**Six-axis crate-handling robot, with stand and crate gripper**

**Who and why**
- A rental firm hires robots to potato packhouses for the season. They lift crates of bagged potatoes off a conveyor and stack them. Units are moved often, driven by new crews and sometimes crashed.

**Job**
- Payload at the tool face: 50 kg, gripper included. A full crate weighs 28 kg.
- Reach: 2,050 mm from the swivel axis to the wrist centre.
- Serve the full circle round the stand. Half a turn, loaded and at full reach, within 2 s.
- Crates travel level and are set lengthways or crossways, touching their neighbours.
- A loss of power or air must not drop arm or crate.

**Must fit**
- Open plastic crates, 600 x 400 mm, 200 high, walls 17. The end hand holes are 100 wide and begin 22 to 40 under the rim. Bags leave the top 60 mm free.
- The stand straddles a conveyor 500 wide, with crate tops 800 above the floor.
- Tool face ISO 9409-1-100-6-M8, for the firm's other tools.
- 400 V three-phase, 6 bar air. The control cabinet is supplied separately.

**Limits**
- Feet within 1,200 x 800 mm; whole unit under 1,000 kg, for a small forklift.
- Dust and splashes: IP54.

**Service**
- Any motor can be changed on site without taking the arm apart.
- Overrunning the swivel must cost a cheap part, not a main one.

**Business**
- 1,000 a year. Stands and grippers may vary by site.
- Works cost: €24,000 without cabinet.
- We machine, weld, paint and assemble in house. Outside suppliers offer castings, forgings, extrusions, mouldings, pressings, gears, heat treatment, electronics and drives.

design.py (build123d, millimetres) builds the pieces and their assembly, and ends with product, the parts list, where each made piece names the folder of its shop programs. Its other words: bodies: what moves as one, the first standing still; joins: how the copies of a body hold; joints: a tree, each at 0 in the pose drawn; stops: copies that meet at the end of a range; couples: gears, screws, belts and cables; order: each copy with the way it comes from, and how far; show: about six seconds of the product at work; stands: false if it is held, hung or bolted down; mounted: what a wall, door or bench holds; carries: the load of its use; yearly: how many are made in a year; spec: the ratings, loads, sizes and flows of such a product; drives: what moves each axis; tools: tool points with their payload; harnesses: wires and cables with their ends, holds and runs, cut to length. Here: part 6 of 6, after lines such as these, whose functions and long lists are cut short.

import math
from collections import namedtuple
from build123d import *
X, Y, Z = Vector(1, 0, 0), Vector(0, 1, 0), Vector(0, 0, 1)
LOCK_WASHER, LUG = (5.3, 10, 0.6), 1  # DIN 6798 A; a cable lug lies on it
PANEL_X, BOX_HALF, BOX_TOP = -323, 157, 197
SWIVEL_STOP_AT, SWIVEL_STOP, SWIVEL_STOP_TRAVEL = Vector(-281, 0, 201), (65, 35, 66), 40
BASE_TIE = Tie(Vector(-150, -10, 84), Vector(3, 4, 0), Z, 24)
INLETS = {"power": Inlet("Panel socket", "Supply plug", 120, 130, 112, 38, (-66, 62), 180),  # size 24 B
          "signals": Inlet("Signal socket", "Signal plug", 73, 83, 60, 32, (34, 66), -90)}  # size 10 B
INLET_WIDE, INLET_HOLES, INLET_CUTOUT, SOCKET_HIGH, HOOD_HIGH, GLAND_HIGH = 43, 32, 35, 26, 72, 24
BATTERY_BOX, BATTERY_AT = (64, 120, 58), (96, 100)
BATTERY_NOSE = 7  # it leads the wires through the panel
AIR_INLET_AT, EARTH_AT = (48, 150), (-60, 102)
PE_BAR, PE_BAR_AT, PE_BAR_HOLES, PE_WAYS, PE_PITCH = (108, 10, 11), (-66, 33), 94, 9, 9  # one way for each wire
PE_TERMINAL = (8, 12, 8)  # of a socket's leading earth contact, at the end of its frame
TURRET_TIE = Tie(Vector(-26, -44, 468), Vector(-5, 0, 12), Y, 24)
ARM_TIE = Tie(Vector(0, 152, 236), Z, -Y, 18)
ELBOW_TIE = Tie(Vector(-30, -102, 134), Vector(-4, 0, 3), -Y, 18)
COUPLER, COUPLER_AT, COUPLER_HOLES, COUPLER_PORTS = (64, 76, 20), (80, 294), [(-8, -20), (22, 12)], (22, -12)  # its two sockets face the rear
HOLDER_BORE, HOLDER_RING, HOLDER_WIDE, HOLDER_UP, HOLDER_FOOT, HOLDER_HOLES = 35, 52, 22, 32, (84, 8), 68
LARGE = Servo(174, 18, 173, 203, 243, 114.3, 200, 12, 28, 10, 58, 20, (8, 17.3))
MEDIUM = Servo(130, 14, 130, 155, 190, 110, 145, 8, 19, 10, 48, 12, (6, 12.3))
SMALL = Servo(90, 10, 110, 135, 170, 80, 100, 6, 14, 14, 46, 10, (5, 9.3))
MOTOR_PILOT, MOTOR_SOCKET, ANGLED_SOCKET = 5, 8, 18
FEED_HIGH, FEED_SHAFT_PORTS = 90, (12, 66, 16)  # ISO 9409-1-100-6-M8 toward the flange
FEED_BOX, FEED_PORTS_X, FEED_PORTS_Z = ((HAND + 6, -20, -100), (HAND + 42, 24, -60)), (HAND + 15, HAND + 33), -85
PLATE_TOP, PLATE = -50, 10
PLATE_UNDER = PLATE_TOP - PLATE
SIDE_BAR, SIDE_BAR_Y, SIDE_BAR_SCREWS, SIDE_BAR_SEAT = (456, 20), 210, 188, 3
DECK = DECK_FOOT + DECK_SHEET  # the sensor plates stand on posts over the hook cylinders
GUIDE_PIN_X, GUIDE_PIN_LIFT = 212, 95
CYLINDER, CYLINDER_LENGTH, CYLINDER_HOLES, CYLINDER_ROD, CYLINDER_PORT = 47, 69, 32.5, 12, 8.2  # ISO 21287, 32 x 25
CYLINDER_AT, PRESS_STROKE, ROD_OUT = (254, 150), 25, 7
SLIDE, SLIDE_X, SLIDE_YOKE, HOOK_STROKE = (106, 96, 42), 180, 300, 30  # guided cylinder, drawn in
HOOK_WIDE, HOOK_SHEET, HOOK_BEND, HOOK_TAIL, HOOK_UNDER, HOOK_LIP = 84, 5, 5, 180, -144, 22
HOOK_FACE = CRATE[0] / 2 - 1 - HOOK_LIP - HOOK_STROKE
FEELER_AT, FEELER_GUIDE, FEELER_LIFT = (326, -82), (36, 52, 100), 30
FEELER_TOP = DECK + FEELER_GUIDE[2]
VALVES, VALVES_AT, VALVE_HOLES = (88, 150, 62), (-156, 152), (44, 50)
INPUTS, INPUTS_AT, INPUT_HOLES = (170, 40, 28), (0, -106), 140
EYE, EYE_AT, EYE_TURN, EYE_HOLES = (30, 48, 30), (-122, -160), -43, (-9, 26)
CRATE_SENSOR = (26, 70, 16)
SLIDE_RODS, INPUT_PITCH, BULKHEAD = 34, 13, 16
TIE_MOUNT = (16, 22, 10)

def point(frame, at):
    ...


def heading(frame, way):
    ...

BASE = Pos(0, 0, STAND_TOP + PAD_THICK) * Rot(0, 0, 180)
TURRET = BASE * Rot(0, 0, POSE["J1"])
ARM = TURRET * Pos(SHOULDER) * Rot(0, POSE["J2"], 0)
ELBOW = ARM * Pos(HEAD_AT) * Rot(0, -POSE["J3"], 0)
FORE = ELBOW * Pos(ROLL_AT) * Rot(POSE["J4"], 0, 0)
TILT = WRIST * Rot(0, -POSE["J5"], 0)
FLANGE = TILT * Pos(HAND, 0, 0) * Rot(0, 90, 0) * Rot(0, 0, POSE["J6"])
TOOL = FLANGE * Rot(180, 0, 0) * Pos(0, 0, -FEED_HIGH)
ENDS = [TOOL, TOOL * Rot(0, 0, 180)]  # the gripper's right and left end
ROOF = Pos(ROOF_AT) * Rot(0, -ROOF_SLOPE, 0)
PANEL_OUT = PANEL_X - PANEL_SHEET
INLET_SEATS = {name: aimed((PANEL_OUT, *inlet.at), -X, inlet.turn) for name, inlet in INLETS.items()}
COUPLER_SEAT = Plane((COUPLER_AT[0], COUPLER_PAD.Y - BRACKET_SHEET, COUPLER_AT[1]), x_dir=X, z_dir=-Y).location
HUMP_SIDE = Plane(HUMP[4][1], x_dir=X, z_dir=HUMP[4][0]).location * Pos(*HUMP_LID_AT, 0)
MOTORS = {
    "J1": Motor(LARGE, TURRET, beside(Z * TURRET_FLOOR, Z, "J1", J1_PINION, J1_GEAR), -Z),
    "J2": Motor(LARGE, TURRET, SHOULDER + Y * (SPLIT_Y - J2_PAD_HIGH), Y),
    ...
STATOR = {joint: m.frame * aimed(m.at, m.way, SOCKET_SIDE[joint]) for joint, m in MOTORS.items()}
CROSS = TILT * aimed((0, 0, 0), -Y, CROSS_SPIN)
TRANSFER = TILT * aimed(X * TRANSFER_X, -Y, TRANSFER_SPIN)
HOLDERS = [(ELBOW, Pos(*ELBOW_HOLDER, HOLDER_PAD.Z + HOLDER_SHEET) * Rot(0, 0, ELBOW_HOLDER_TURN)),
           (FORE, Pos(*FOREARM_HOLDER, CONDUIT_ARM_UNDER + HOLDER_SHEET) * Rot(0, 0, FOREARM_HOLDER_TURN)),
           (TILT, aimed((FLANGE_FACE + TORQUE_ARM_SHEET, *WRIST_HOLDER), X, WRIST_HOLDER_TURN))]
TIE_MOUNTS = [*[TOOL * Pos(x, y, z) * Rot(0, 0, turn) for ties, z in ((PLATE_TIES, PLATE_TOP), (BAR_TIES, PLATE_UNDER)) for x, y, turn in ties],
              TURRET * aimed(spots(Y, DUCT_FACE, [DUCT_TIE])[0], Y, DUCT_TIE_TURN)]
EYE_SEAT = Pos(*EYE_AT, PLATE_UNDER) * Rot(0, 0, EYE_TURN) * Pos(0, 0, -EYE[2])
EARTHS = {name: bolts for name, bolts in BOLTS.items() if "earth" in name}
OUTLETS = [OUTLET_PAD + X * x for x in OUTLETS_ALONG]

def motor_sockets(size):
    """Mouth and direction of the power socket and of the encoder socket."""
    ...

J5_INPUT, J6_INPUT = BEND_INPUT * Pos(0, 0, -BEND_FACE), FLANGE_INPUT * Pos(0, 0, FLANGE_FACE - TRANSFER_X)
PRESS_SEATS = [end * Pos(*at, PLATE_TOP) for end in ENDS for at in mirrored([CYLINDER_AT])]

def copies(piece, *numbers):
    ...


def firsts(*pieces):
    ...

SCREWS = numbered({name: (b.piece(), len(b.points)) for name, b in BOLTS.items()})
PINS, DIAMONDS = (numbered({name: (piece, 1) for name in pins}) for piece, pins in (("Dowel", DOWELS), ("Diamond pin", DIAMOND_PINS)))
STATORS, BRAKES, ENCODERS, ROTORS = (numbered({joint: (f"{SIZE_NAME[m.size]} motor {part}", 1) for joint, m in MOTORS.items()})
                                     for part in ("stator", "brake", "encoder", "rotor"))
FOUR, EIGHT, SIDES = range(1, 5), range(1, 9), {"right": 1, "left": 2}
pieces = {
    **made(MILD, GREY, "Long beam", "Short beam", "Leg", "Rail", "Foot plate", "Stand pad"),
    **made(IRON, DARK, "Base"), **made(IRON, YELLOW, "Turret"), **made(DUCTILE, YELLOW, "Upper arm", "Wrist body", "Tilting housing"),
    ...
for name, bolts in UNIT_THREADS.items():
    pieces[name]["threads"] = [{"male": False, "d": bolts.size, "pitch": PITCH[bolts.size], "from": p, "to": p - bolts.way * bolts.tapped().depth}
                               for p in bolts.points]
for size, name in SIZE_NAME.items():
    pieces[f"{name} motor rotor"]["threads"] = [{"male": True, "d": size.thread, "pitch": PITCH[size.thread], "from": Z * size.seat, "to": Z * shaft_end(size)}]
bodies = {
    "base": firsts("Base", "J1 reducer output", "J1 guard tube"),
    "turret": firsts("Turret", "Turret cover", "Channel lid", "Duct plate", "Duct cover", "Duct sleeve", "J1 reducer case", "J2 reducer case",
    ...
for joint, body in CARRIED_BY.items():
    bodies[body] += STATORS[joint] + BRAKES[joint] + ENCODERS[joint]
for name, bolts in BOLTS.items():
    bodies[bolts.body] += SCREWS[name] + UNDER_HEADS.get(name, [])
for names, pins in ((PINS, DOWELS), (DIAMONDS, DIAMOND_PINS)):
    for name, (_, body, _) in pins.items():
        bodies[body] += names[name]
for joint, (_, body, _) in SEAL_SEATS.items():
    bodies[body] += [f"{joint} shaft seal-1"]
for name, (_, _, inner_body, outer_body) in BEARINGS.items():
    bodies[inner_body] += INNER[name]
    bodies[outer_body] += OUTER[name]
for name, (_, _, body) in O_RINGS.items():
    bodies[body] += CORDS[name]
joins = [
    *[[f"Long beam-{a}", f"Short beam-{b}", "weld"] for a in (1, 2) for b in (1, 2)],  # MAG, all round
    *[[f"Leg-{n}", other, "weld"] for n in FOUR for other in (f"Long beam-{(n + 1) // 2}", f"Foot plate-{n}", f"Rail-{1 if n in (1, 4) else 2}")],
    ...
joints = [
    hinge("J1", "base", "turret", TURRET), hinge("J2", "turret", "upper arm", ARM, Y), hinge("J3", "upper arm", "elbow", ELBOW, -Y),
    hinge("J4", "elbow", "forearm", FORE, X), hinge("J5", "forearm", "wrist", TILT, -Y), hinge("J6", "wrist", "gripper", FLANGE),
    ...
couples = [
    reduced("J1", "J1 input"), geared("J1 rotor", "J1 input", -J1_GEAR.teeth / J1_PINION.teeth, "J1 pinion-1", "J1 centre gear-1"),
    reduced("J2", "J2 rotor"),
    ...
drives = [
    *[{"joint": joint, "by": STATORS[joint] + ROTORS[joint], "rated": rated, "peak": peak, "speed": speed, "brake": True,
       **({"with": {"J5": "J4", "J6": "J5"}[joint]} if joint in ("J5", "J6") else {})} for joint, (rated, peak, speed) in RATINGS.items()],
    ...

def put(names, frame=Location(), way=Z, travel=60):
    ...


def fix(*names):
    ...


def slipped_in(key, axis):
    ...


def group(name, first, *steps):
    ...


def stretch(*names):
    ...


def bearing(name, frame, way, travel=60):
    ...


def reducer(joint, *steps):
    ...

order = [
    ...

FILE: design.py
    reducer("J5", put("Large shim-2", FORE, Y), slipped_in("Low key-3", J5_INPUT), put("Large bevel gear-2", FORE, Y)), put("@J5 reducer", FORE, -Y), *fix("J5 case"),
    group("transfer shaft", "Transfer shaft-1", bearing("transfer inner", TILT, Y), put("Bevel spacer-1", TILT, Y), put("Small shim-3", TILT, Y),
          bearing("transfer outer", TILT, -Y), put("Key-5", TRANSFER, X, 20)),
    group("tilting housing", "Tilting housing-1", put("Small bevel gear-3", TILT, X, 80), put("@transfer shaft", TILT, -Y, 120), put("Idler pin-1", TILT, -Y)),
    put("@tilting housing", TILT, -Y, 160), *fix("J5 output"),
    group("cross shaft", "Cross shaft-1", put("Key-3", CROSS, X, 20), put("Small bevel gear-2", TILT, Y), put("Small shim-2", TILT, Y), bearing("side cover", TILT, Y)),
    # Bearing and side gears are pressed on against anvils: through the open side bore, and through the seat of the J6 reducer
    put("@cross shaft", FORE, Y, 240), bearing("cross shaft", TILT, -Y), put(copies("Circlip", 1, 2), TILT, -Y), put(copies("Gear spacer", 1, 2), TILT, -Y),
    put("Key-4", CROSS, X, 10), put("Key-6", TRANSFER, X, 10),
    group("idler", "Idler gear-1", bearing("idler", TILT, Y)), put("@idler", TILT, -Y), put(copies("Side gear", 1, 2), TILT, -Y),
    group("side cover", "Side cover-1", stretch("side cover")), put("@side cover", FORE, Y, 80), *fix("side cover", "J5 grease"),
    put("Gear cover-1", TILT, -Y), *fix("gear cover"),
    reducer("J6", put("Small shim-4", TILT, -X), slipped_in("Key-7", J6_INPUT), put("Small bevel gear-4", TILT, -X), put("Reducer cap-1", TILT, X)),
    put("@J6 reducer", TILT, X), *fix("J6 case"),
    # The flange's pin is pressed in on the bench, down to an anvil in the recess; its head slides into the reducer
    group("tool flange", "Tool flange-1", put(DIAMONDS["flange"], TILT, -X)), put("@tool flange", TILT, X), *fix("J6 output"),
    group("panel", "Connector panel-1", put(copies("Standoff", *FOUR), BASE, -X), put("Junction board-1", BASE, X),
          put(firsts("Panel socket", "Signal socket", "Battery box", "Air union"), BASE, -X), put(firsts("Nut M16", "Earth bar"), BASE, X),
          *fix("board", "sockets", "battery box", "earth", "PE bar")),
    put("@panel", BASE, -X), *fix("panel"), put(firsts("Supply plug", "Signal plug"), BASE, -X), put("Hump lid-1", TURRET * HUMP_SIDE, Z, 25), *fix("hump lid"),
    put("Turret cover-1", TURRET, -Y, 320), *fix("cover side", "cover foot"), put("Channel lid-1"), *fix("channel lid"),
    put(firsts("Lower lid", "Upper lid", "Duct cover"), ARM, Y), *fix("lower lid", "upper lid", "duct cover"),
    put("Motor cover-1", ELBOW, -Y), *fix("motor cover"), put("Elbow cover-1", ELBOW * ROOF, Z, 80), *fix("elbow cover"),
    put(["Holder plate-1", "Conduit block-1"], FORE), put("Conduit arm-1", FORE), *fix("holder plate", "conduit arm"),
    put(copies("Conduit holder", 1, 2), FORE), *fix("elbow holder", "forearm holder"),
    put("Torque arm-1", TILT, X), *fix("torque arm"), put("Conduit holder-3", TILT, X), *fix("wrist holder"),
    group("feed-through", firsts("Feed-through shaft", "Feed-through ring"), put(DIAMONDS["feed-through"], TOOL)), put("@feed-through", TILT, X), *fix("feed-through", "stay"),
    group("gripper", "Gripper plate-1", put(copies("Side bar", 1, 2) + copies("Frame bar", 1, 2) + ["Photo eye-1"], TOOL, -Z), *fix("side bars", "frame bars", "eye"),
          put(copies("End plate", 1, 2)), *fix("end plates"), put(copies("Pin block", *FOUR)), *fix("pin blocks"), put(copies("Guide pin", *EIGHT), TOOL, -Z, 170),
          *fix(*[f"pin {n}" for n in EIGHT]), *[put([f"Hook rail-{n}", f"Hook carriage-{n}"], TOOL, -Z) for n in (1, 2)], *fix("rails"),
          put(copies("Tie mount", *range(1, 7))), *fix("plate ties", "bar ties"), put(firsts("Valve terminal", "Input module", "Crate sensor")),
          group("ribs", "Gripper rib-1", put(copies("Rib spacer", 1, 2), TOOL, -Y), put("Gripper rib-2", TOOL, -Y), *fix("rib spacer 1", "rib spacer 2")),
          put("@ribs", travel=130), *[put([f"Press cylinder-{n}", f"Press piston-{n}"]) for n in FOUR], *[put([f"Hook cylinder-{n}", f"Hook yoke-{n}"]) for n in (1, 2)],
          *fix("ribs", "valves", "inputs", "crate sensor", "cylinders", "slides"),
          put(copies("Plate post", *EIGHT)), put(copies("Sensor plate", 1, 2)), *fix("posts"),
          put(copies("Feeler guide", 1, 2) + copies("Range sensor", 1, 2), travel=130), *fix("feeler guides"), put(copies("Feeler switch", 1, 2)), *fix("feeler switches"),
          *[put(f"Hook link-{n}", end, X, 130) for n, end in enumerate(ENDS, 1)], put(copies("Crate hook", 1, 2), TOOL, -Z),
          *fix(*[f"{side} {part}" for side in SIDES for part in ("hook", "link")]), put(copies("Press spacer", *FOUR), TOOL, -Z),
          *[step for side, n in SIDES.items() for step in (
              group(f"{side} bar", f"Press bar-{n}", put(copies("Centring cone", 2 * n - 1, 2 * n), TOOL, -Z), *fix(f"{side} cones")),
              put(f"@{side} bar", TOOL, -Z, 70))],
          put(copies("Feeler rod", 1, 2), TOOL, -Z, 220), put(copies("Feeler shoe", 1, 2), TOOL, -Z), put(copies("Feeler flag", 1, 2)), put(copies("Feeler pin", 1, 2)),
          *fix(*[f"{side} {part}" for side in SIDES for part in ("press", "feeler", "shoe")]),
          group("adapter", "Gripper adapter-1", put(DIAMONDS["adapter"]), put(PINS["plate"], TOOL, -Z)), put("@adapter")),
    put("@gripper", TOOL, -Z), *fix("tool"),
]


# ======== Wiring
# The cabinet is left out. It holds the six amplifiers, the brake outputs and the two-channel stop circuit, which cuts drives and brakes.
#   Drives     400 V three-phase from an amplifier each: J1, J2 16 A, J3 7.3 A, J4 to J6 3 A     Panel socket, a thin cable to each motor
#   Earth      from the socket's leading PE contact to the Earth bar, which earths the panel      a wire each to J1, J2, the elbow's motors, base and arm; a bond to the stand
#   Brakes     24 V from a brake output each: J1, J2 1.3 A, J3 0.9 A, J4 to J6 0.5 A             Panel socket, two cores of that cable
#   Encoders   5 V, 0.1 A each, and a data pair; 6 V from the battery box keeps the counts       Signal socket, Junction board, a screened cable each
#   Gripper    24 V 1.5 A and the fieldbus: valve terminal, input module and its sensors         Signal socket, Tool socket, Bus coupler, conduit, Feed-through
#   Air        6 bar, from the regulator of the cell                                              Air union-1 and -2, conduit, Feed-through
# Panel socket: pins 1 to 6 are 40 A contacts, for J1 and J2 (40 A at peak); 7 to 18 bear 16 A, for the other phases; 19 to 30 the brakes.
# The earthed castings screen the motor wires, and every signal has a screen of its own, which reaches the panel through the board's posts.
def end(frame, on, by, at, out, **ways):
    return {"on": on, "by": by, "at": point(frame, at), "out": heading(frame, out), **{word: heading(frame, way) for word, way in ways.items()}}


def hold(frame, at, along, **how):
    return {**how, "at": point(frame, at), "along": heading(frame, along).normalized()}


def mounted_tie(number, bundle):
    return hold(TIE_MOUNTS[number - 1], Z * (TIE_MOUNT[2] + bundle / 2), X, tie=f"Tie mount-{number}")


def clamped(number):
    frame, place = HOLDERS[number - 1]
    return hold(frame * place, Z * HOLDER_UP, X, by=f"Conduit holder-{number}")


def led(frame, *points):
    return [point(frame, p) for p in points]


def cable(kind, start, stop, cores, pins=range(1, 9)):
    """cores: (net, colour, amps), on these pins at the start and on pins that count from 1 at the other end."""
    return {"kind": kind, "from": start, "to": stop, "cores": [[net, str(pin), str(k), colour, amps] for k, (pin, (net, colour, amps)) in enumerate(zip(pins, cores), 1)]}


def earth_ring(name, on, out):
    bolts = EARTHS[name]
    return end(bolts.frame, on, "ring M5", bolts.points[0] + bolts.way * LOCK_WASHER[2], out, row=bolts.way)


def hose(start, stop, d=6, colour="blue"):
    return {"kind": f"{colour} PU hose {d}x{d - 2}", "d": d, "from": start, "to": stop}


def sleeved(run):
    return {"via": run, "cover": "sleeve"}


def fine_wire(size, colour):
    return f"{size} mm2 {colour} PTFE flex 600 V"


def motor_cable(k, joint):
    """Three phases, and the brake's two cores in the gaps between them.
    At the motor, earth is on the plug's leading contact. On the M23 insert that takes the third place, and W the sixth."""
    plug, size, amps, brake, across = POWER[MOTORS[joint].size]
    phases = zip("UVW", (1, 2, 6 if "M23" in plug else 3), ("brown", "black", "grey"))
    return {"kind": f"3x{size}+2x{BRAKE_CORE} PTFE torsion robot cable 600 V, taped", "d": across, "from": "power", "to": f"{joint} power",
            "cores": [*[[f"{joint}_{phase}", str(3 * k + n), str(pin), colour, amps] for n, (phase, pin, colour) in enumerate(phases, 1)],
                      [f"{joint}_BRAKE", str(19 + 2 * k), "4", f"red {BRAKE_CORE} mm2", brake],
                      [f"{joint}_BRAKE_0V", str(20 + 2 * k), "5", f"blue {BRAKE_CORE} mm2", brake]]}


def encoder_cores(joint):
    """An encoder draws 0.1 mA from the cells while its 5 V is off, and next to nothing while it is on: they last 18 months at the least."""
    return [("+5V", "red", 0.1), ("GND", "black", 0.1), ("VBAT", "orange", 0.0001), ("GND", "brown", 0.0001),
            (f"{joint}_A", "white", 0.02), (f"{joint}_B", "blue", 0.02), ("SCREEN", "clear", 0)]


def motor_ends(joint):
    size = MOTORS[joint].size
    hosts = (ENCODERS if size is SMALL else STATORS)[joint] + ENCODERS[joint]
    ends = [end(STATOR[joint], host, plug, *socket) for host, plug, socket in zip(hosts, (POWER[size][0], "M12 8"), motor_sockets(size))]
    if joint in PLUG_EXIT:
        ends[1]["exit"] = heading(MOTORS[joint].frame, PLUG_EXIT[joint])
    return {f"{joint} {use}": {**plug, "keyed": "labelled, and cut to length"} for use, plug in zip(("power", "encoder"), ends)}


# Plug, mm2, amps of a phase at stall and of the brake, and the cable's diameter: its cores are held by a wrap of PTFE tape
POWER, BRAKE_CORE = {LARGE: ("M23 6", 4, 16, 1.3, 7), MEDIUM: ("M17 6", 1.5, 7.3, 0.9, 4.9), SMALL: ("M17 6", 0.75, 3, 0.5, 4.2)}, 0.25
EARTH_FEEDS = {"J1": "earth bar.1", "J2": "earth bar.2"}  # the four motors in the elbow share a wire, which a welded splice parts there
PLUG_EXIT = {"J1": Y, "J2": -X, "J3": -X}
TOOL_CORES = [("SCREEN", "clear", 0), ("+24V", "red", 1.5), ("0V", "black", 1.5), ("BUS_H", "white", 0.05), ("BUS_L", "blue", 0.05)]  # M12 A, as CANopen has it
HEADER_WIRES = [("+5V", "red", 0.6), ("GND", "black", 0.6), ("CELL_SENSE", "orange", 0.0001), ("SCREEN", "grey", 0)]
HEADER_NETS = [*[net for net, _, _ in HEADER_WIRES], *[f"{joint}_{line}" for joint in MOTORS for line in "AB"]]
PANEL_IN, CONTACTS = PANEL_OUT + 6, {"power": {"amps": 16, "mm2": 4}, "signals": {"amps": 10, "mm2": 2.5}}
PE_BAR_FACE = Vector(PANEL_X + PE_BAR[2], *PE_BAR_AT)
SIGNAL_CABLE, TOOL_CABLE = 3.7, 4.2  # across: thin-walled cores under a served screen

# The harness winds and unwinds in a spiral under the J1 tube. It is tied untwisted with each joint in the middle of its range.
# Over J2 and J3 it twists by 160 and 115 degrees a metre (510 and 340 if the stretch on the axis took it all), so it is a loose, greased bundle of thin cables
arm_harness = {
    "name": "Arm", "after": "@tool flange",
    "ends": {
        **{name: {**end(BASE, "Connector panel-1", "heavy-duty 42", (PANEL_IN, *inlet.at), X), "drawn": f"{inlet.socket}-1", "keyed": "by size", **CONTACTS[name]}
           for name, inlet in INLETS.items()},
        "earth bar": {**end(BASE, "Earth bar-1", "ferrule", PE_BAR_FACE + Y * PE_PITCH / 2, X, row=Y), "pitch": PE_PITCH},
        "base earth": earth_ring("base earth", "Base-1", -Z), "arm earth": earth_ring("arm earth", "Upper arm-1", Z),
        **{f"{joint} board": {"board": "Junction board-1", "ref": joint, "keyed": "labelled"} for joint in MOTORS},
        "header": {"board": "Junction board-1", "ref": "J7"},
        **{name: plug for joint in MOTORS for name, plug in motor_ends(joint).items()},
        "air in": end(BASE, "Air union-1", "fitting", (PANEL_OUT + BULKHEAD, *AIR_INLET_AT), X),
        "air out": end(ELBOW, "Air union-2", "fitting", OUTLETS[0] + Y * BULKHEAD, Y),
        "earth splice": {"by": "splice", "body": "elbow", "at": point(ELBOW, (-100, -96, 160)), "out": heading(ELBOW, Vector(1, 0, -0.1))},
        "tool": end(ELBOW, "Tool socket-1", "M12 5", OUTLETS[1] + Y * BULKHEAD, Y, exit=Vector(-0.97, 0, 0.25)),
    },
    "holds": {
        **{name: hold(frame, tie.at, tie.along, tie=f"{piece}-1") for name, frame, tie, piece in (
            ("base", BASE, BASE_TIE, "Base"), ("turret", TURRET, TURRET_TIE, "Turret"), ("arm", ARM, ARM_TIE, "Upper arm"),
            ("elbow", ELBOW, ELBOW_TIE, "Elbow casing"))},
        "duct": mounted_tie(7, ARM_TIE.bundle),
    },
    "runs": [
        {"via": ["power", 225, "base"], "cover": "ties"}, ["signals", 225, "base"], ["air in", 240, "base"], ["signals", 150, *led(BASE, (-265, 0, 100)), "header"],
        {"via": ["earth bar", 215, *led(BASE, (-250, -62, 42)), "base"], "cover": "ties"}, ["base", 180, *led(BASE, (-200, -15, 95)), "base earth"],
        *[[f"{joint} board", 245, "base"] for joint in MOTORS],
        {"via": ["base", 1060, *led(BASE, (-90, 70, 70), (0, 128, 58), (95, 95, 48), (130, 0, 46), (92, -84, 46), (15, -88, 48), (-18, -34, 72),
                                    (-8, -4, 128), (0, 0, 240), (0, -6, 360), (-8, -44, 418)), "turret"], "cover": "braid"},
        sleeved(["turret", 221, *led(TURRET, (-62, -48, 525), (-115, -44, 530), (-152, -58, 508)), "J1 power"]),
        ["turret", 261, *led(TURRET, (-60, -46, 540), (-115, -55, 575), (-138, -90, 579)), "J1 encoder"],
        sleeved(["turret", 478, *led(TURRET, (-50, -62, 535), (-22, -90, 590), (40, -115, 560), (47, -150, 495), (55, -196, 463)), "J2 power"]),
        ["turret", 538, *led(TURRET, (-50, -52, 555), (-15, -90, 605), (40, -150, 590), (45, -235, 530), (60, -288, 485)), "J2 encoder"],
        {"via": ["turret", 600, *led(TURRET, (-62, -42, 512), (-115, -22, 490), (-115, 10, 420), (-90, 60, 375), (-82, 160, 368), (-88, 245, 366), (-68, 292, 388)),
                 "duct"], "cover": "ties"},
        {"via": ["duct", 700, *led(TURRET, (50, 305, 492), (112, 306, 538), (146, 275, 561)), *led(ARM, (0, 200, 0), (0, 120, 2), (0, 80, 48), (0, 100, 125)), "arm"],
         "cover": "braid"},
        ["arm", 200, *led(ARM, (15, 160, 280), (38, 150, 270), (34, 125, 215)), "arm earth"],
        {"via": ["arm", 1150, *led(ARM, (0, 205, 600), (0, 226, 790), (0, 220, 850), (0, 175, 872)),
                 *led(ELBOW, (0, 90, 0), (0, -20, 0), (10, -105, 4), (22, -145, 45), (20, -108, 92)), "elbow"], "cover": "braid"},
        sleeved(["elbow", 255, *led(ELBOW, (-80, -105, 158), (-150, -102, 150), (-182, -98, 105)), "J3 power"]),
        ["elbow", 280, *led(ELBOW, (-75, -108, 152), (-130, -116, 135), (-165, -125, 90), (-160, -155, 58)), "J3 encoder"],
        sleeved(["elbow", 240, *led(ELBOW, (-80, -92, 165), (-140, -75, 172), (-165, -64, 135)), "J4 power"]),
        ["elbow", 240, *led(ELBOW, (-80, -82, 164), (-130, -55, 170), (-155, -35, 135)), "J4 encoder"],
        sleeved(["elbow", 310, *led(ELBOW, (-85, -85, 155), (-170, -30, 160), (-175, 25, 190)), "J5 power"]),
        ["elbow", 325, *led(ELBOW, (-85, -74, 153), (-160, 0, 155), (-165, 60, 188)), "J5 encoder"],
        sleeved(["elbow", 255, *led(ELBOW, (-85, -98, 148), (-150, -88, 143), (-178, -78, 178)), "J6 power"]),
        ["elbow", 240, *led(ELBOW, (-85, -88, 147), (-135, -62, 142), (-158, -48, 178)), "J6 encoder"],
        ["elbow", 77, "earth splice"],
        ["elbow", 300, *led(ELBOW, (-80, -104, 146), (-140, -108, 140), (-170, -106, 170), (-145, -104, 205)), "tool"],
        ["elbow", 230, *led(ELBOW, (-62, -84, 153), (-88, -62, 165), (-104, -88, 186)), "air out"],
    ],
    "wires": [
        *[["PE", EARTH_FEEDS.get(joint, "earth splice.1"), f"{joint} power.PE", fine_wire(POWER[motor.size][1], "green-yellow")] for joint, motor in MOTORS.items()],
        ["PE", "earth bar.3", "earth splice.1", fine_wire(2.5, "green-yellow")],
        *[["PE", f"earth bar.{way}", f"{link} earth.1", fine_wire(size, "green-yellow")] for way, link, size in ((7, "base", 4), (8, "arm", 2.5))],
        *[[net, f"signals.{k}", f"header.{k}", f"AWG24 {colour}", amps] for k, (net, colour, amps) in enumerate(HEADER_WIRES, 1)],
    ],
    "cables": [
        *[motor_cable(k, joint) for k, joint in enumerate(MOTORS)],
        *[{**cable("7x0.08 screened PTFE torsion robot cable, twisted pairs", f"{joint} board", f"{joint} encoder", encoder_cores(joint)), "d": SIGNAL_CABLE}
          for joint in MOTORS],
        *[{"kind": "2x0.14 screened twisted pair cable", "from": "signals", "to": "header",
           "cores": [[net, *[str(HEADER_NETS.index(net) + 1)] * 2, colour, amps] for net, colour, amps in encoder_cores(joint)[4:6]]} for joint in MOTORS],
        {"kind": "3x0.14+2x0.5 screened PTFE torsion robot cable, two twisted pairs and a drain", "d": TOOL_CABLE, "from": "signals", "to": "tool",
         "cores": [[net, str(16 + pin), str(pin), f"{colour} 0.5 mm2" if amps > 1 else colour, amps] for pin, (net, colour, amps) in enumerate(TOOL_CORES, 1)]},
        hose("air in", "air out", 8),
    ],
}
earth_link = {
    "name": "Earth link", "after": SCREWS["PE bar"][-1],
    "ends": {"PE contact": end(BASE * INLET_SEATS["power"], "Panel socket-1", "ferrule", (INLETS["power"].cutout / 2 - PE_TERMINAL[0], 0, -6 - PE_TERMINAL[2]), -Z),
             "earth bar": end(BASE, "Earth bar-1", "ferrule", PE_BAR_FACE - Y * PE_PITCH * (PE_WAYS - 1) / 2, X)},
    "runs": [["PE contact", 90, *led(BASE, (-275, -112, 50)), "earth bar"]],
    "wires": [["PE", "PE contact.1", "earth bar.1", "6 mm2 green-yellow flex"]],
}
battery_leads = {
    "name": "Battery", "after": SCREWS["battery box"][0],
    "ends": {"cells": {**end(BASE, "Battery box-1", "lead", (PANEL_OUT + BATTERY_NOSE, *BATTERY_AT), X, row=Y), "pitch": 3}, "board": {"board": "Junction board-1", "ref": "J8"}},
    "runs": [["cells", 147, *led(BASE, (-285, 80, 115), (-275, 40, 130)), "board"]],
    "wires": [["CELLS", "cells.1", "board.1", "AWG24 red", 0.01], ["GND", "cells.2", "board.2", "AWG24 black", 0.01]],
}
PLUG_END = PANEL_OUT - SOCKET_HIGH - HOOD_HIGH - GLAND_HIGH
FLOOR = -BASE.position.Z
supply_cables = [{
    "name": name,
    "ends": {"plug": {**end(BASE, f"{inlet.socket}-1", "heavy-duty 42", (PLUG_END, y, z), -X), "drawn": f"{inlet.plug}-1", "amps": contact["amps"]},
             "cabinet": {"by": "open", "at": point(BASE, (-440, y, FLOOR + 30)), "out": Z}},
    "runs": [["plug", 1230, *led(BASE, (-525, y, 25), (-535, y, -80), (-470, y, -400)), "cabinet"]],
    "cables": [{"kind": kind, "d": d, "from": "plug", "to": "cabinet", "amps": amps}],
} for inlet, contact, (name, kind, d, amps) in zip(INLETS.values(), CONTACTS.values(), (("Power supply", "robot power cable", 20, 16),
                                                                                       ("Signal supply", "robot signal cable", 15, 1.5))) for y, z in [inlet.at]]
earth_bond = {
    "name": "Earth bond", "after": SCREWS["stand earth"][0],
    "ends": {"panel": {**earth_ring("earth", "Earth lock washer-1", Z), "after": "@panel"}, "stand": earth_ring("stand earth", "Long beam-1", -Y)},
    "runs": [{"via": ["panel", 660, *led(BASE, (-345, -62, 145), (-400, -35, 150), (-420, 30, 150), (-412, 110, 170), (-378, 160, 110), (-375, 180, 40),
                                      (-400, 240, 5), (-360, 318, -14), (-305, 322, -23)), "stand"], "dressed": True}],
    "wires": [["PE", "panel.1", "stand.1", "6 mm2 green-yellow"]],
}

VALVE_SIDE, VALVE_FRONT, VALVE_BACK = VALVES_AT[0] + VALVES[0] / 2, VALVES_AT[1] - VALVES[1] / 2, VALVES_AT[1] + VALVES[1] / 2
PORT_LOW, PORT_HIGH, PORT_PITCH = PLATE_TOP + 18, PLATE_TOP + 42, 13
COUPLER_IN, COUPLER_OUT = (end(ELBOW * COUPLER_SEAT, "Bus coupler-1", "M12 5", (-COUPLER[0] / 2 - MOTOR_SOCKET, y, COUPLER[2] / 2), -X) for y in COUPLER_PORTS)
coupler_lead = {
    "name": "Coupler lead",
    "ends": {"socket": end(ELBOW, "Tool socket-1", "M12 5", OUTLETS[1] - Y * BULKHEAD, -Y, exit=Vector(-0.2, 0, 1)), "coupler": {**COUPLER_IN, "keyed": "pins and sleeves"}},
    "runs": [["socket", 280, *led(ELBOW, (-98, -175, 280), (-100, -168, 335), (-72, -156, 360), (-45, -146, 335)), "coupler"]],
    "cables": [cable("grey 5x0.34 screened robot cable", "socket", "coupler", TOOL_CORES)],
}
dress_pack = {
    "name": "Tool conduit",
    "ends": {"coupler": {**COUPLER_OUT, "keyed": "pins and sleeves"}, "union": end(ELBOW, "Air union-2", "fitting", OUTLETS[0] - Y * BULKHEAD, -Y),
             **{name: end(TILT, "Feed-through ring-1", by, (x, FEED_BOX[0][1], FEED_PORTS_Z), -Y) for name, by, x in zip(("bus", "air"), ("M12 5", "fitting"), FEED_PORTS_X)}},
    "holds": {"elbow": clamped(1), "forearm": clamped(2), "wrist": clamped(3)},
    "runs": [
        ["coupler", 375, *led(ELBOW, (-42, -160, 295), (-38, -150, 335), (-5, -100, 345), (45, -35, 340), (105, 0, 340)), "elbow"],
        ["union", 430, *led(ELBOW, (-112, -185, 235), (-105, -140, 285), (-60, -90, 322), (25, -35, 335), (100, 0, 338)), "elbow"],
        # The slack for a whole turn of J4 hangs under the forearm
        {"via": ["elbow", 1340, *led(FORE, (225, -95, 100), (290, -195, -25), (400, -280, -120), (540, -290, -150), (650, -220, -140),
                                  (715, -115, -115), (730, -5, -95), (745, 85, -30), (770, 105, 50), (775, 55, 120)), "forearm"], "cover": "conduit 26"},
        {"via": ["forearm", 795, *led(FORE, (950, -150, 120), (1110, -135, 80), (1235, -100, 15), (1240, -185, -45), (1145, -280, -95)), "wrist"],
         "cover": "conduit 26"},
        ["wrist", 160, "bus"], ["wrist", 210, "air"],
    ],
    "cables": [cable("green 5x0.34 screened robot cable", "coupler", "bus", TOOL_CORES), hose("union", "air", 8)],
}
tool_feed = [
    {"name": name, "runs": [["shaft", length, "valves"]], "cables": [line],
     "ends": {"shaft": end(TOOL, "Feed-through shaft-1", by, (side * FEED_SHAFT_PORTS[0], *FEED_SHAFT_PORTS[1:]), Y),
              "valves": end(TOOL, "Valve terminal-1", by, (VALVE_SIDE, y, PORT_HIGH), X)}}
    for name, by, side, y, length, line in (("Tool bus", "M12 5", -1, 170, 105, cable("grey 5x0.34 screened cable", "shaft", "valves", TOOL_CORES)),
                                            ("Tool air", "fitting", 1, 192, 205, hose("shaft", "valves", 8)))]


def press_ports(number, side):
    """Both ports of a press cylinder, on the face toward side."""
    x, y, _ = point(TOOL.inverse(), PRESS_SEATS[number - 1].position)
    return [end(TOOL, f"Press cylinder-{number}", "fitting", Vector(x, y, PLATE_TOP + z) + side * CYLINDER / 2, side)
            for z in (CYLINDER_PORT, CYLINDER_LENGTH - CYLINDER_PORT)]

def hook_ports(number):
    return [end(ENDS[number - 1], f"Hook cylinder-{number}", "fitting", (SLIDE_X, y, PORT_LOW), -X) for y in (14, -14)]


def valve_ports(first, step, out, count):
    return [end(TOOL, "Valve terminal-1", "fitting", Vector(first) + step * PORT_PITCH * k, out) for k in range(count)]


def hose_set(name, valves, cylinders, holds, runs):
    """Hose k runs from valve port vk to cylinder port ck."""
    return {"name": name, "after": "@adapter", "holds": holds, "runs": runs, "cables": [hose(f"v{k}", f"c{k}") for k in range(len(valves))],
            "ends": {f"{letter}{k}": port for letter, ports in (("v", valves), ("c", cylinders)) for k, port in enumerate(ports)}}


gripper_hoses = [
    hose_set("Right hoses", valve_ports((VALVE_SIDE, 85, PORT_LOW), Y, X, 6), press_ports(2, -X) + hook_ports(1) + press_ports(1, -X),
             {"a": mounted_tie(1, 18), "b": mounted_tie(4, 14), "c": mounted_tie(5, 11)},
             [*[[f"v{k}", length, "a"] for k, length in enumerate((100, 100, 100, 100, 100, 110))], ["a", 160, *led(TOOL, (50, 112, -24), (100, 100, -22)), "b"], ["b", 140, *led(TOOL, (116, 0, -22)), "c"],
              ["c", 170, *led(TOOL, (135, -105, -38), (170, -142, -38)), "c0"], ["c", 190, *led(TOOL, (132, -108, -30), (160, -146, -4)), "c1"],
              ["b", 95, *led(TOOL, (132, 26, -36)), "c2"], ["b", 120, *led(TOOL, (128, 8, -36)), "c3"],
              ["a", 265, *led(TOOL, (60, 122, -30), (150, 146, -36)), "c4"], ["a", 270, *led(TOOL, (60, 120, -22), (150, 146, 2)), "c5"]]),
    hose_set("Left hoses", valve_ports((-146, VALVE_FRONT, PORT_HIGH), -X, -Y, 2), press_ports(3, X), {"a": mounted_tie(6, 11)},
             [*[[f"v{k}", 160, *led(TOOL, (-135, 0, -16)), "a"] for k in range(2)],
              ["a", 170, *led(TOOL, (-135, -105, -38), (-170, -142, -38)), "c0"], ["a", 190, *led(TOOL, (-132, -108, -30), (-160, -146, -4)), "c1"]]),
    hose_set("Left hook hoses", valve_ports((-120, VALVE_FRONT, PORT_LOW), -X, -Y, 2), hook_ports(2), {}, [["v0", 125, "c0"], ["v1", 90, "c1"]]),
    hose_set("Rear hoses", valve_ports((-188, VALVE_BACK, PORT_LOW), X, Y, 2), press_ports(4, Y), {},
             [["v0", 185, *led(TOOL, (-222, 272, -37), (-254, 235, -40)), "c0"], ["v1", 220, *led(TOOL, (-215, 282, -14), (-254, 240, 6)), "c1"]]),
]

INPUT_FRONT, INPUT_UP = INPUTS_AT[1] - INPUTS[1] / 2 - 3, PLATE_TOP + INPUTS[2] / 2


def sensor_cores(copy):
    """M8, IEC 61076-2-104: 1 supply, 2 second input, 3 return, 4 first input."""
    return [("+24V", "brown", 0.05), (f"{copy} B", "white", 0.01), ("0V", "blue", 0.05), (f"{copy} A", "black", 0.01)]


def sensor_set(name, side, tie, sensors):
    """sensors: (copy, where its lead leaves, which way, free length to the tie, points on the way)."""
    ends, runs, cables = {}, [], []
    for k, (copy, at, out, length, *points) in enumerate(sensors):
        x = side * INPUT_PITCH * (5.5 - k)
        ends |= {f"in{k}": {**end(TOOL, "Input module-1", "M8 4", (x, INPUT_FRONT, INPUT_UP), -Y), "keyed": "labelled"}, copy: end(TOOL, copy, "lead", at, out)}
        runs += [[f"in{k}", 112 + 22 * k, *led(TOOL, ((x + side * 108) / 2, -185 - 6 * k, INPUT_UP + 2 * k)), "tie"], ["tie", length, *led(TOOL, *points), copy]]
        cables.append(cable("4x0.14 cable", f"in{k}", copy, sensor_cores(copy)))
    return {"name": name, "after": "@adapter", "ends": ends, "holds": {"tie": mounted_tie(tie, 4.4)}, "runs": runs, "cables": cables}


CYLINDER_TOP, SLIDE_TOP = PLATE_TOP + CYLINDER_LENGTH, PLATE_TOP + SLIDE[2]
sensor_leads = [
    sensor_set("Right sensors", 1, 2, [
        ("Press cylinder-2", (235, -131, CYLINDER_TOP), Z, 265, (128, -70, -22), (160, -50, 20), (205, -85, 52)),
        ("Range sensor-2", (305, -132, DECK + 35), -X, 300, (126, -70, -22), (165, -48, 14), (235, -80, 32)),
        ("Feeler switch-1", (317, -50, FEELER_TOP - 22), -X, 300, (128, -65, -22), (180, -42, 20), (250, -46, 66)),
        ("Hook cylinder-1", (SLIDE_X, -20, SLIDE_TOP - 6), -X, 145, (125, -55, -22)),
        ("Press cylinder-1", (235, 131, CYLINDER_TOP), Z, 335, (135, -40, -5), (175, 50, 20), (218, 112, 52)),
        ("Crate sensor-1", (0, 50 - SIDE_BAR_Y, PLATE_UNDER + CRATE_SENSOR[2]), Z, 235, (104, -75, -24), (80, -100, -6), (30, -140, 4))]),
    sensor_set("Left sensors", -1, 3, [
        ("Press cylinder-3", (-235, -131, CYLINDER_TOP), Z, 265, (-128, -70, -22), (-160, -50, 20), (-205, -85, 52)),
        ("Range sensor-1", (-311, -62, DECK + 35), X, 275, (-126, -70, -22), (-170, -48, 12), (-240, -56, 30)),
        ("Feeler switch-2", (-317, 114, FEELER_TOP - 22), X, 365, (-135, -45, -5), (-215, 30, 40), (-270, 100, 72)),
        ("Hook cylinder-2", (-SLIDE_X, -20, SLIDE_TOP - 6), X, 145, (-125, -55, -22)),
        ("Press cylinder-4", (-235, 131, CYLINDER_TOP), Z, 335, (-135, -40, 0), (-185, 45, 30), (-220, 112, 52)),
        ("Photo eye-1", point(EYE_SEAT, (EYE[0] / 2, -8, EYE[2] / 2)), heading(EYE_SEAT, X), 290, (-104, -75, -24), (-80, -100, -6), (-55, -165, -14), (-75, -195, -55))]),
]
bus_link = {
    "name": "Bus link", "after": "@adapter",
    "ends": {"valves": end(TOOL, "Valve terminal-1", "M12 5", (-124, VALVE_FRONT, PORT_HIGH + 4), -Y),
             "inputs": end(TOOL, "Input module-1", "M12 5", (-62, INPUTS_AT[1] - 10, PLATE_TOP + INPUTS[2]), Z, exit=Vector(-0.6, 0.8, 0))},
    "runs": [["valves", 170, "inputs"]], "cables": [cable("yellow 5x0.34 screened cable", "valves", "inputs", TOOL_CORES)],
}
harnesses = [arm_harness, earth_link, battery_leads, *supply_cables, earth_bond, coupler_lead, dress_pack, *tool_feed, *gripper_hoses, *sensor_leads, bus_link]

product = {
    "name": "Six-axis crate-handling robot, 54 kg, with stand and crate gripper",
    "yearly": 1000,  # arms; stand and gripper are built to order for each cell
    "pieces": pieces, "bodies": bodies, "joins": joins, "joints": joints, "couples": couples, "drives": drives,
    "order": order, "harnesses": harnesses,
    "stops": [
        *[stop for side, n in SIDES.items() for stop in (
            {"joint": f"{side} feeler", "at": 0, "between": [f"Feeler flag-{n}", f"Feeler guide-{n}"]},
            {"joint": f"{side} feeler", "at": FEELER_LIFT, "between": [f"Feeler rod-{n}", f"Sensor plate-{n}"]})],
        *[stop for n in EIGHT for stop in (
            {"joint": f"pin {n}", "at": 0, "between": [f"Wide washer-{n}", "Gripper plate-1" if n in FOUR else f"Pin block-{n - 4}"]},
            {"joint": f"pin {n}", "at": GUIDE_PIN_LIFT, "between": [f"Guide pin-{n}", f"Side bar-{(n + 1) // 2}" if n in FOUR else f"End plate-{(n - 3) // 2}"]})],
        *[{"joint": "swivel stop", "at": way * SWIVEL_STOP_TRAVEL, "between": ["Swivel stop-1", f"Buffer-{n}"]} for n, way in ((1, 1), (2, -1))],
    ],
    "tools": [{"on": "Tool flange-1", "at": FLANGE.position, "payload_kg": 54}],
    "carries": [{"on": copies("Crate hook", 1, 2), "newtons": 275}],
    "show": [
        {"move": {"J2": 9, "J3": 0, "J5": 9}, "seconds": 1},
        {"move": {"right hook": HOOK_STROKE, "left hook": HOOK_STROKE}, "seconds": 0.3},
        {"move": {"right press": PRESS_STROKE, "left press": PRESS_STROKE}, "seconds": 0.3},
        {"move": {"J2": -18, "J3": 12, "J5": -30}, "seconds": 1},
        {"move": {"J1": -100, "J2": 5, "J3": 35, "J5": -30, "J6": -100}, "seconds": 1.5},
        {"move": {"right press": 0, "left press": 0}, "seconds": 0.3},
        {"move": {"right hook": 0, "left hook": 0}, "seconds": 0.3},
        {"move": {"J1": -45, "J2": -22, "J3": 18, "J4": 45, "J5": -10, "J6": -40}, "seconds": 1},
        {"move": {"J1": 0, "J2": 0, "J3": 0, "J4": 0, "J5": 0, "J6": 0}, "seconds": 1.2},
    ],
    "stands": False, "mounted": copies("Foot plate", *FOUR),
    "spec": {"grams": 560000 + 190000 + 22000,
             "loads": [{"on": f"Crate hook-{n}", "newtons": 965 + 275 / 2, "way": -Z, "at": point(end_of, (HOOK_FACE + HOOK_LIP - 8, 0, HOOK_UNDER + HOOK_SHEET))}
                       for n, end_of in enumerate(ENDS, 1)],  # the bar's force and half the crate
             "ip": 54,
             "volts": 400, "mates": [["Tool flange-1", "PCD 100"]]},
}
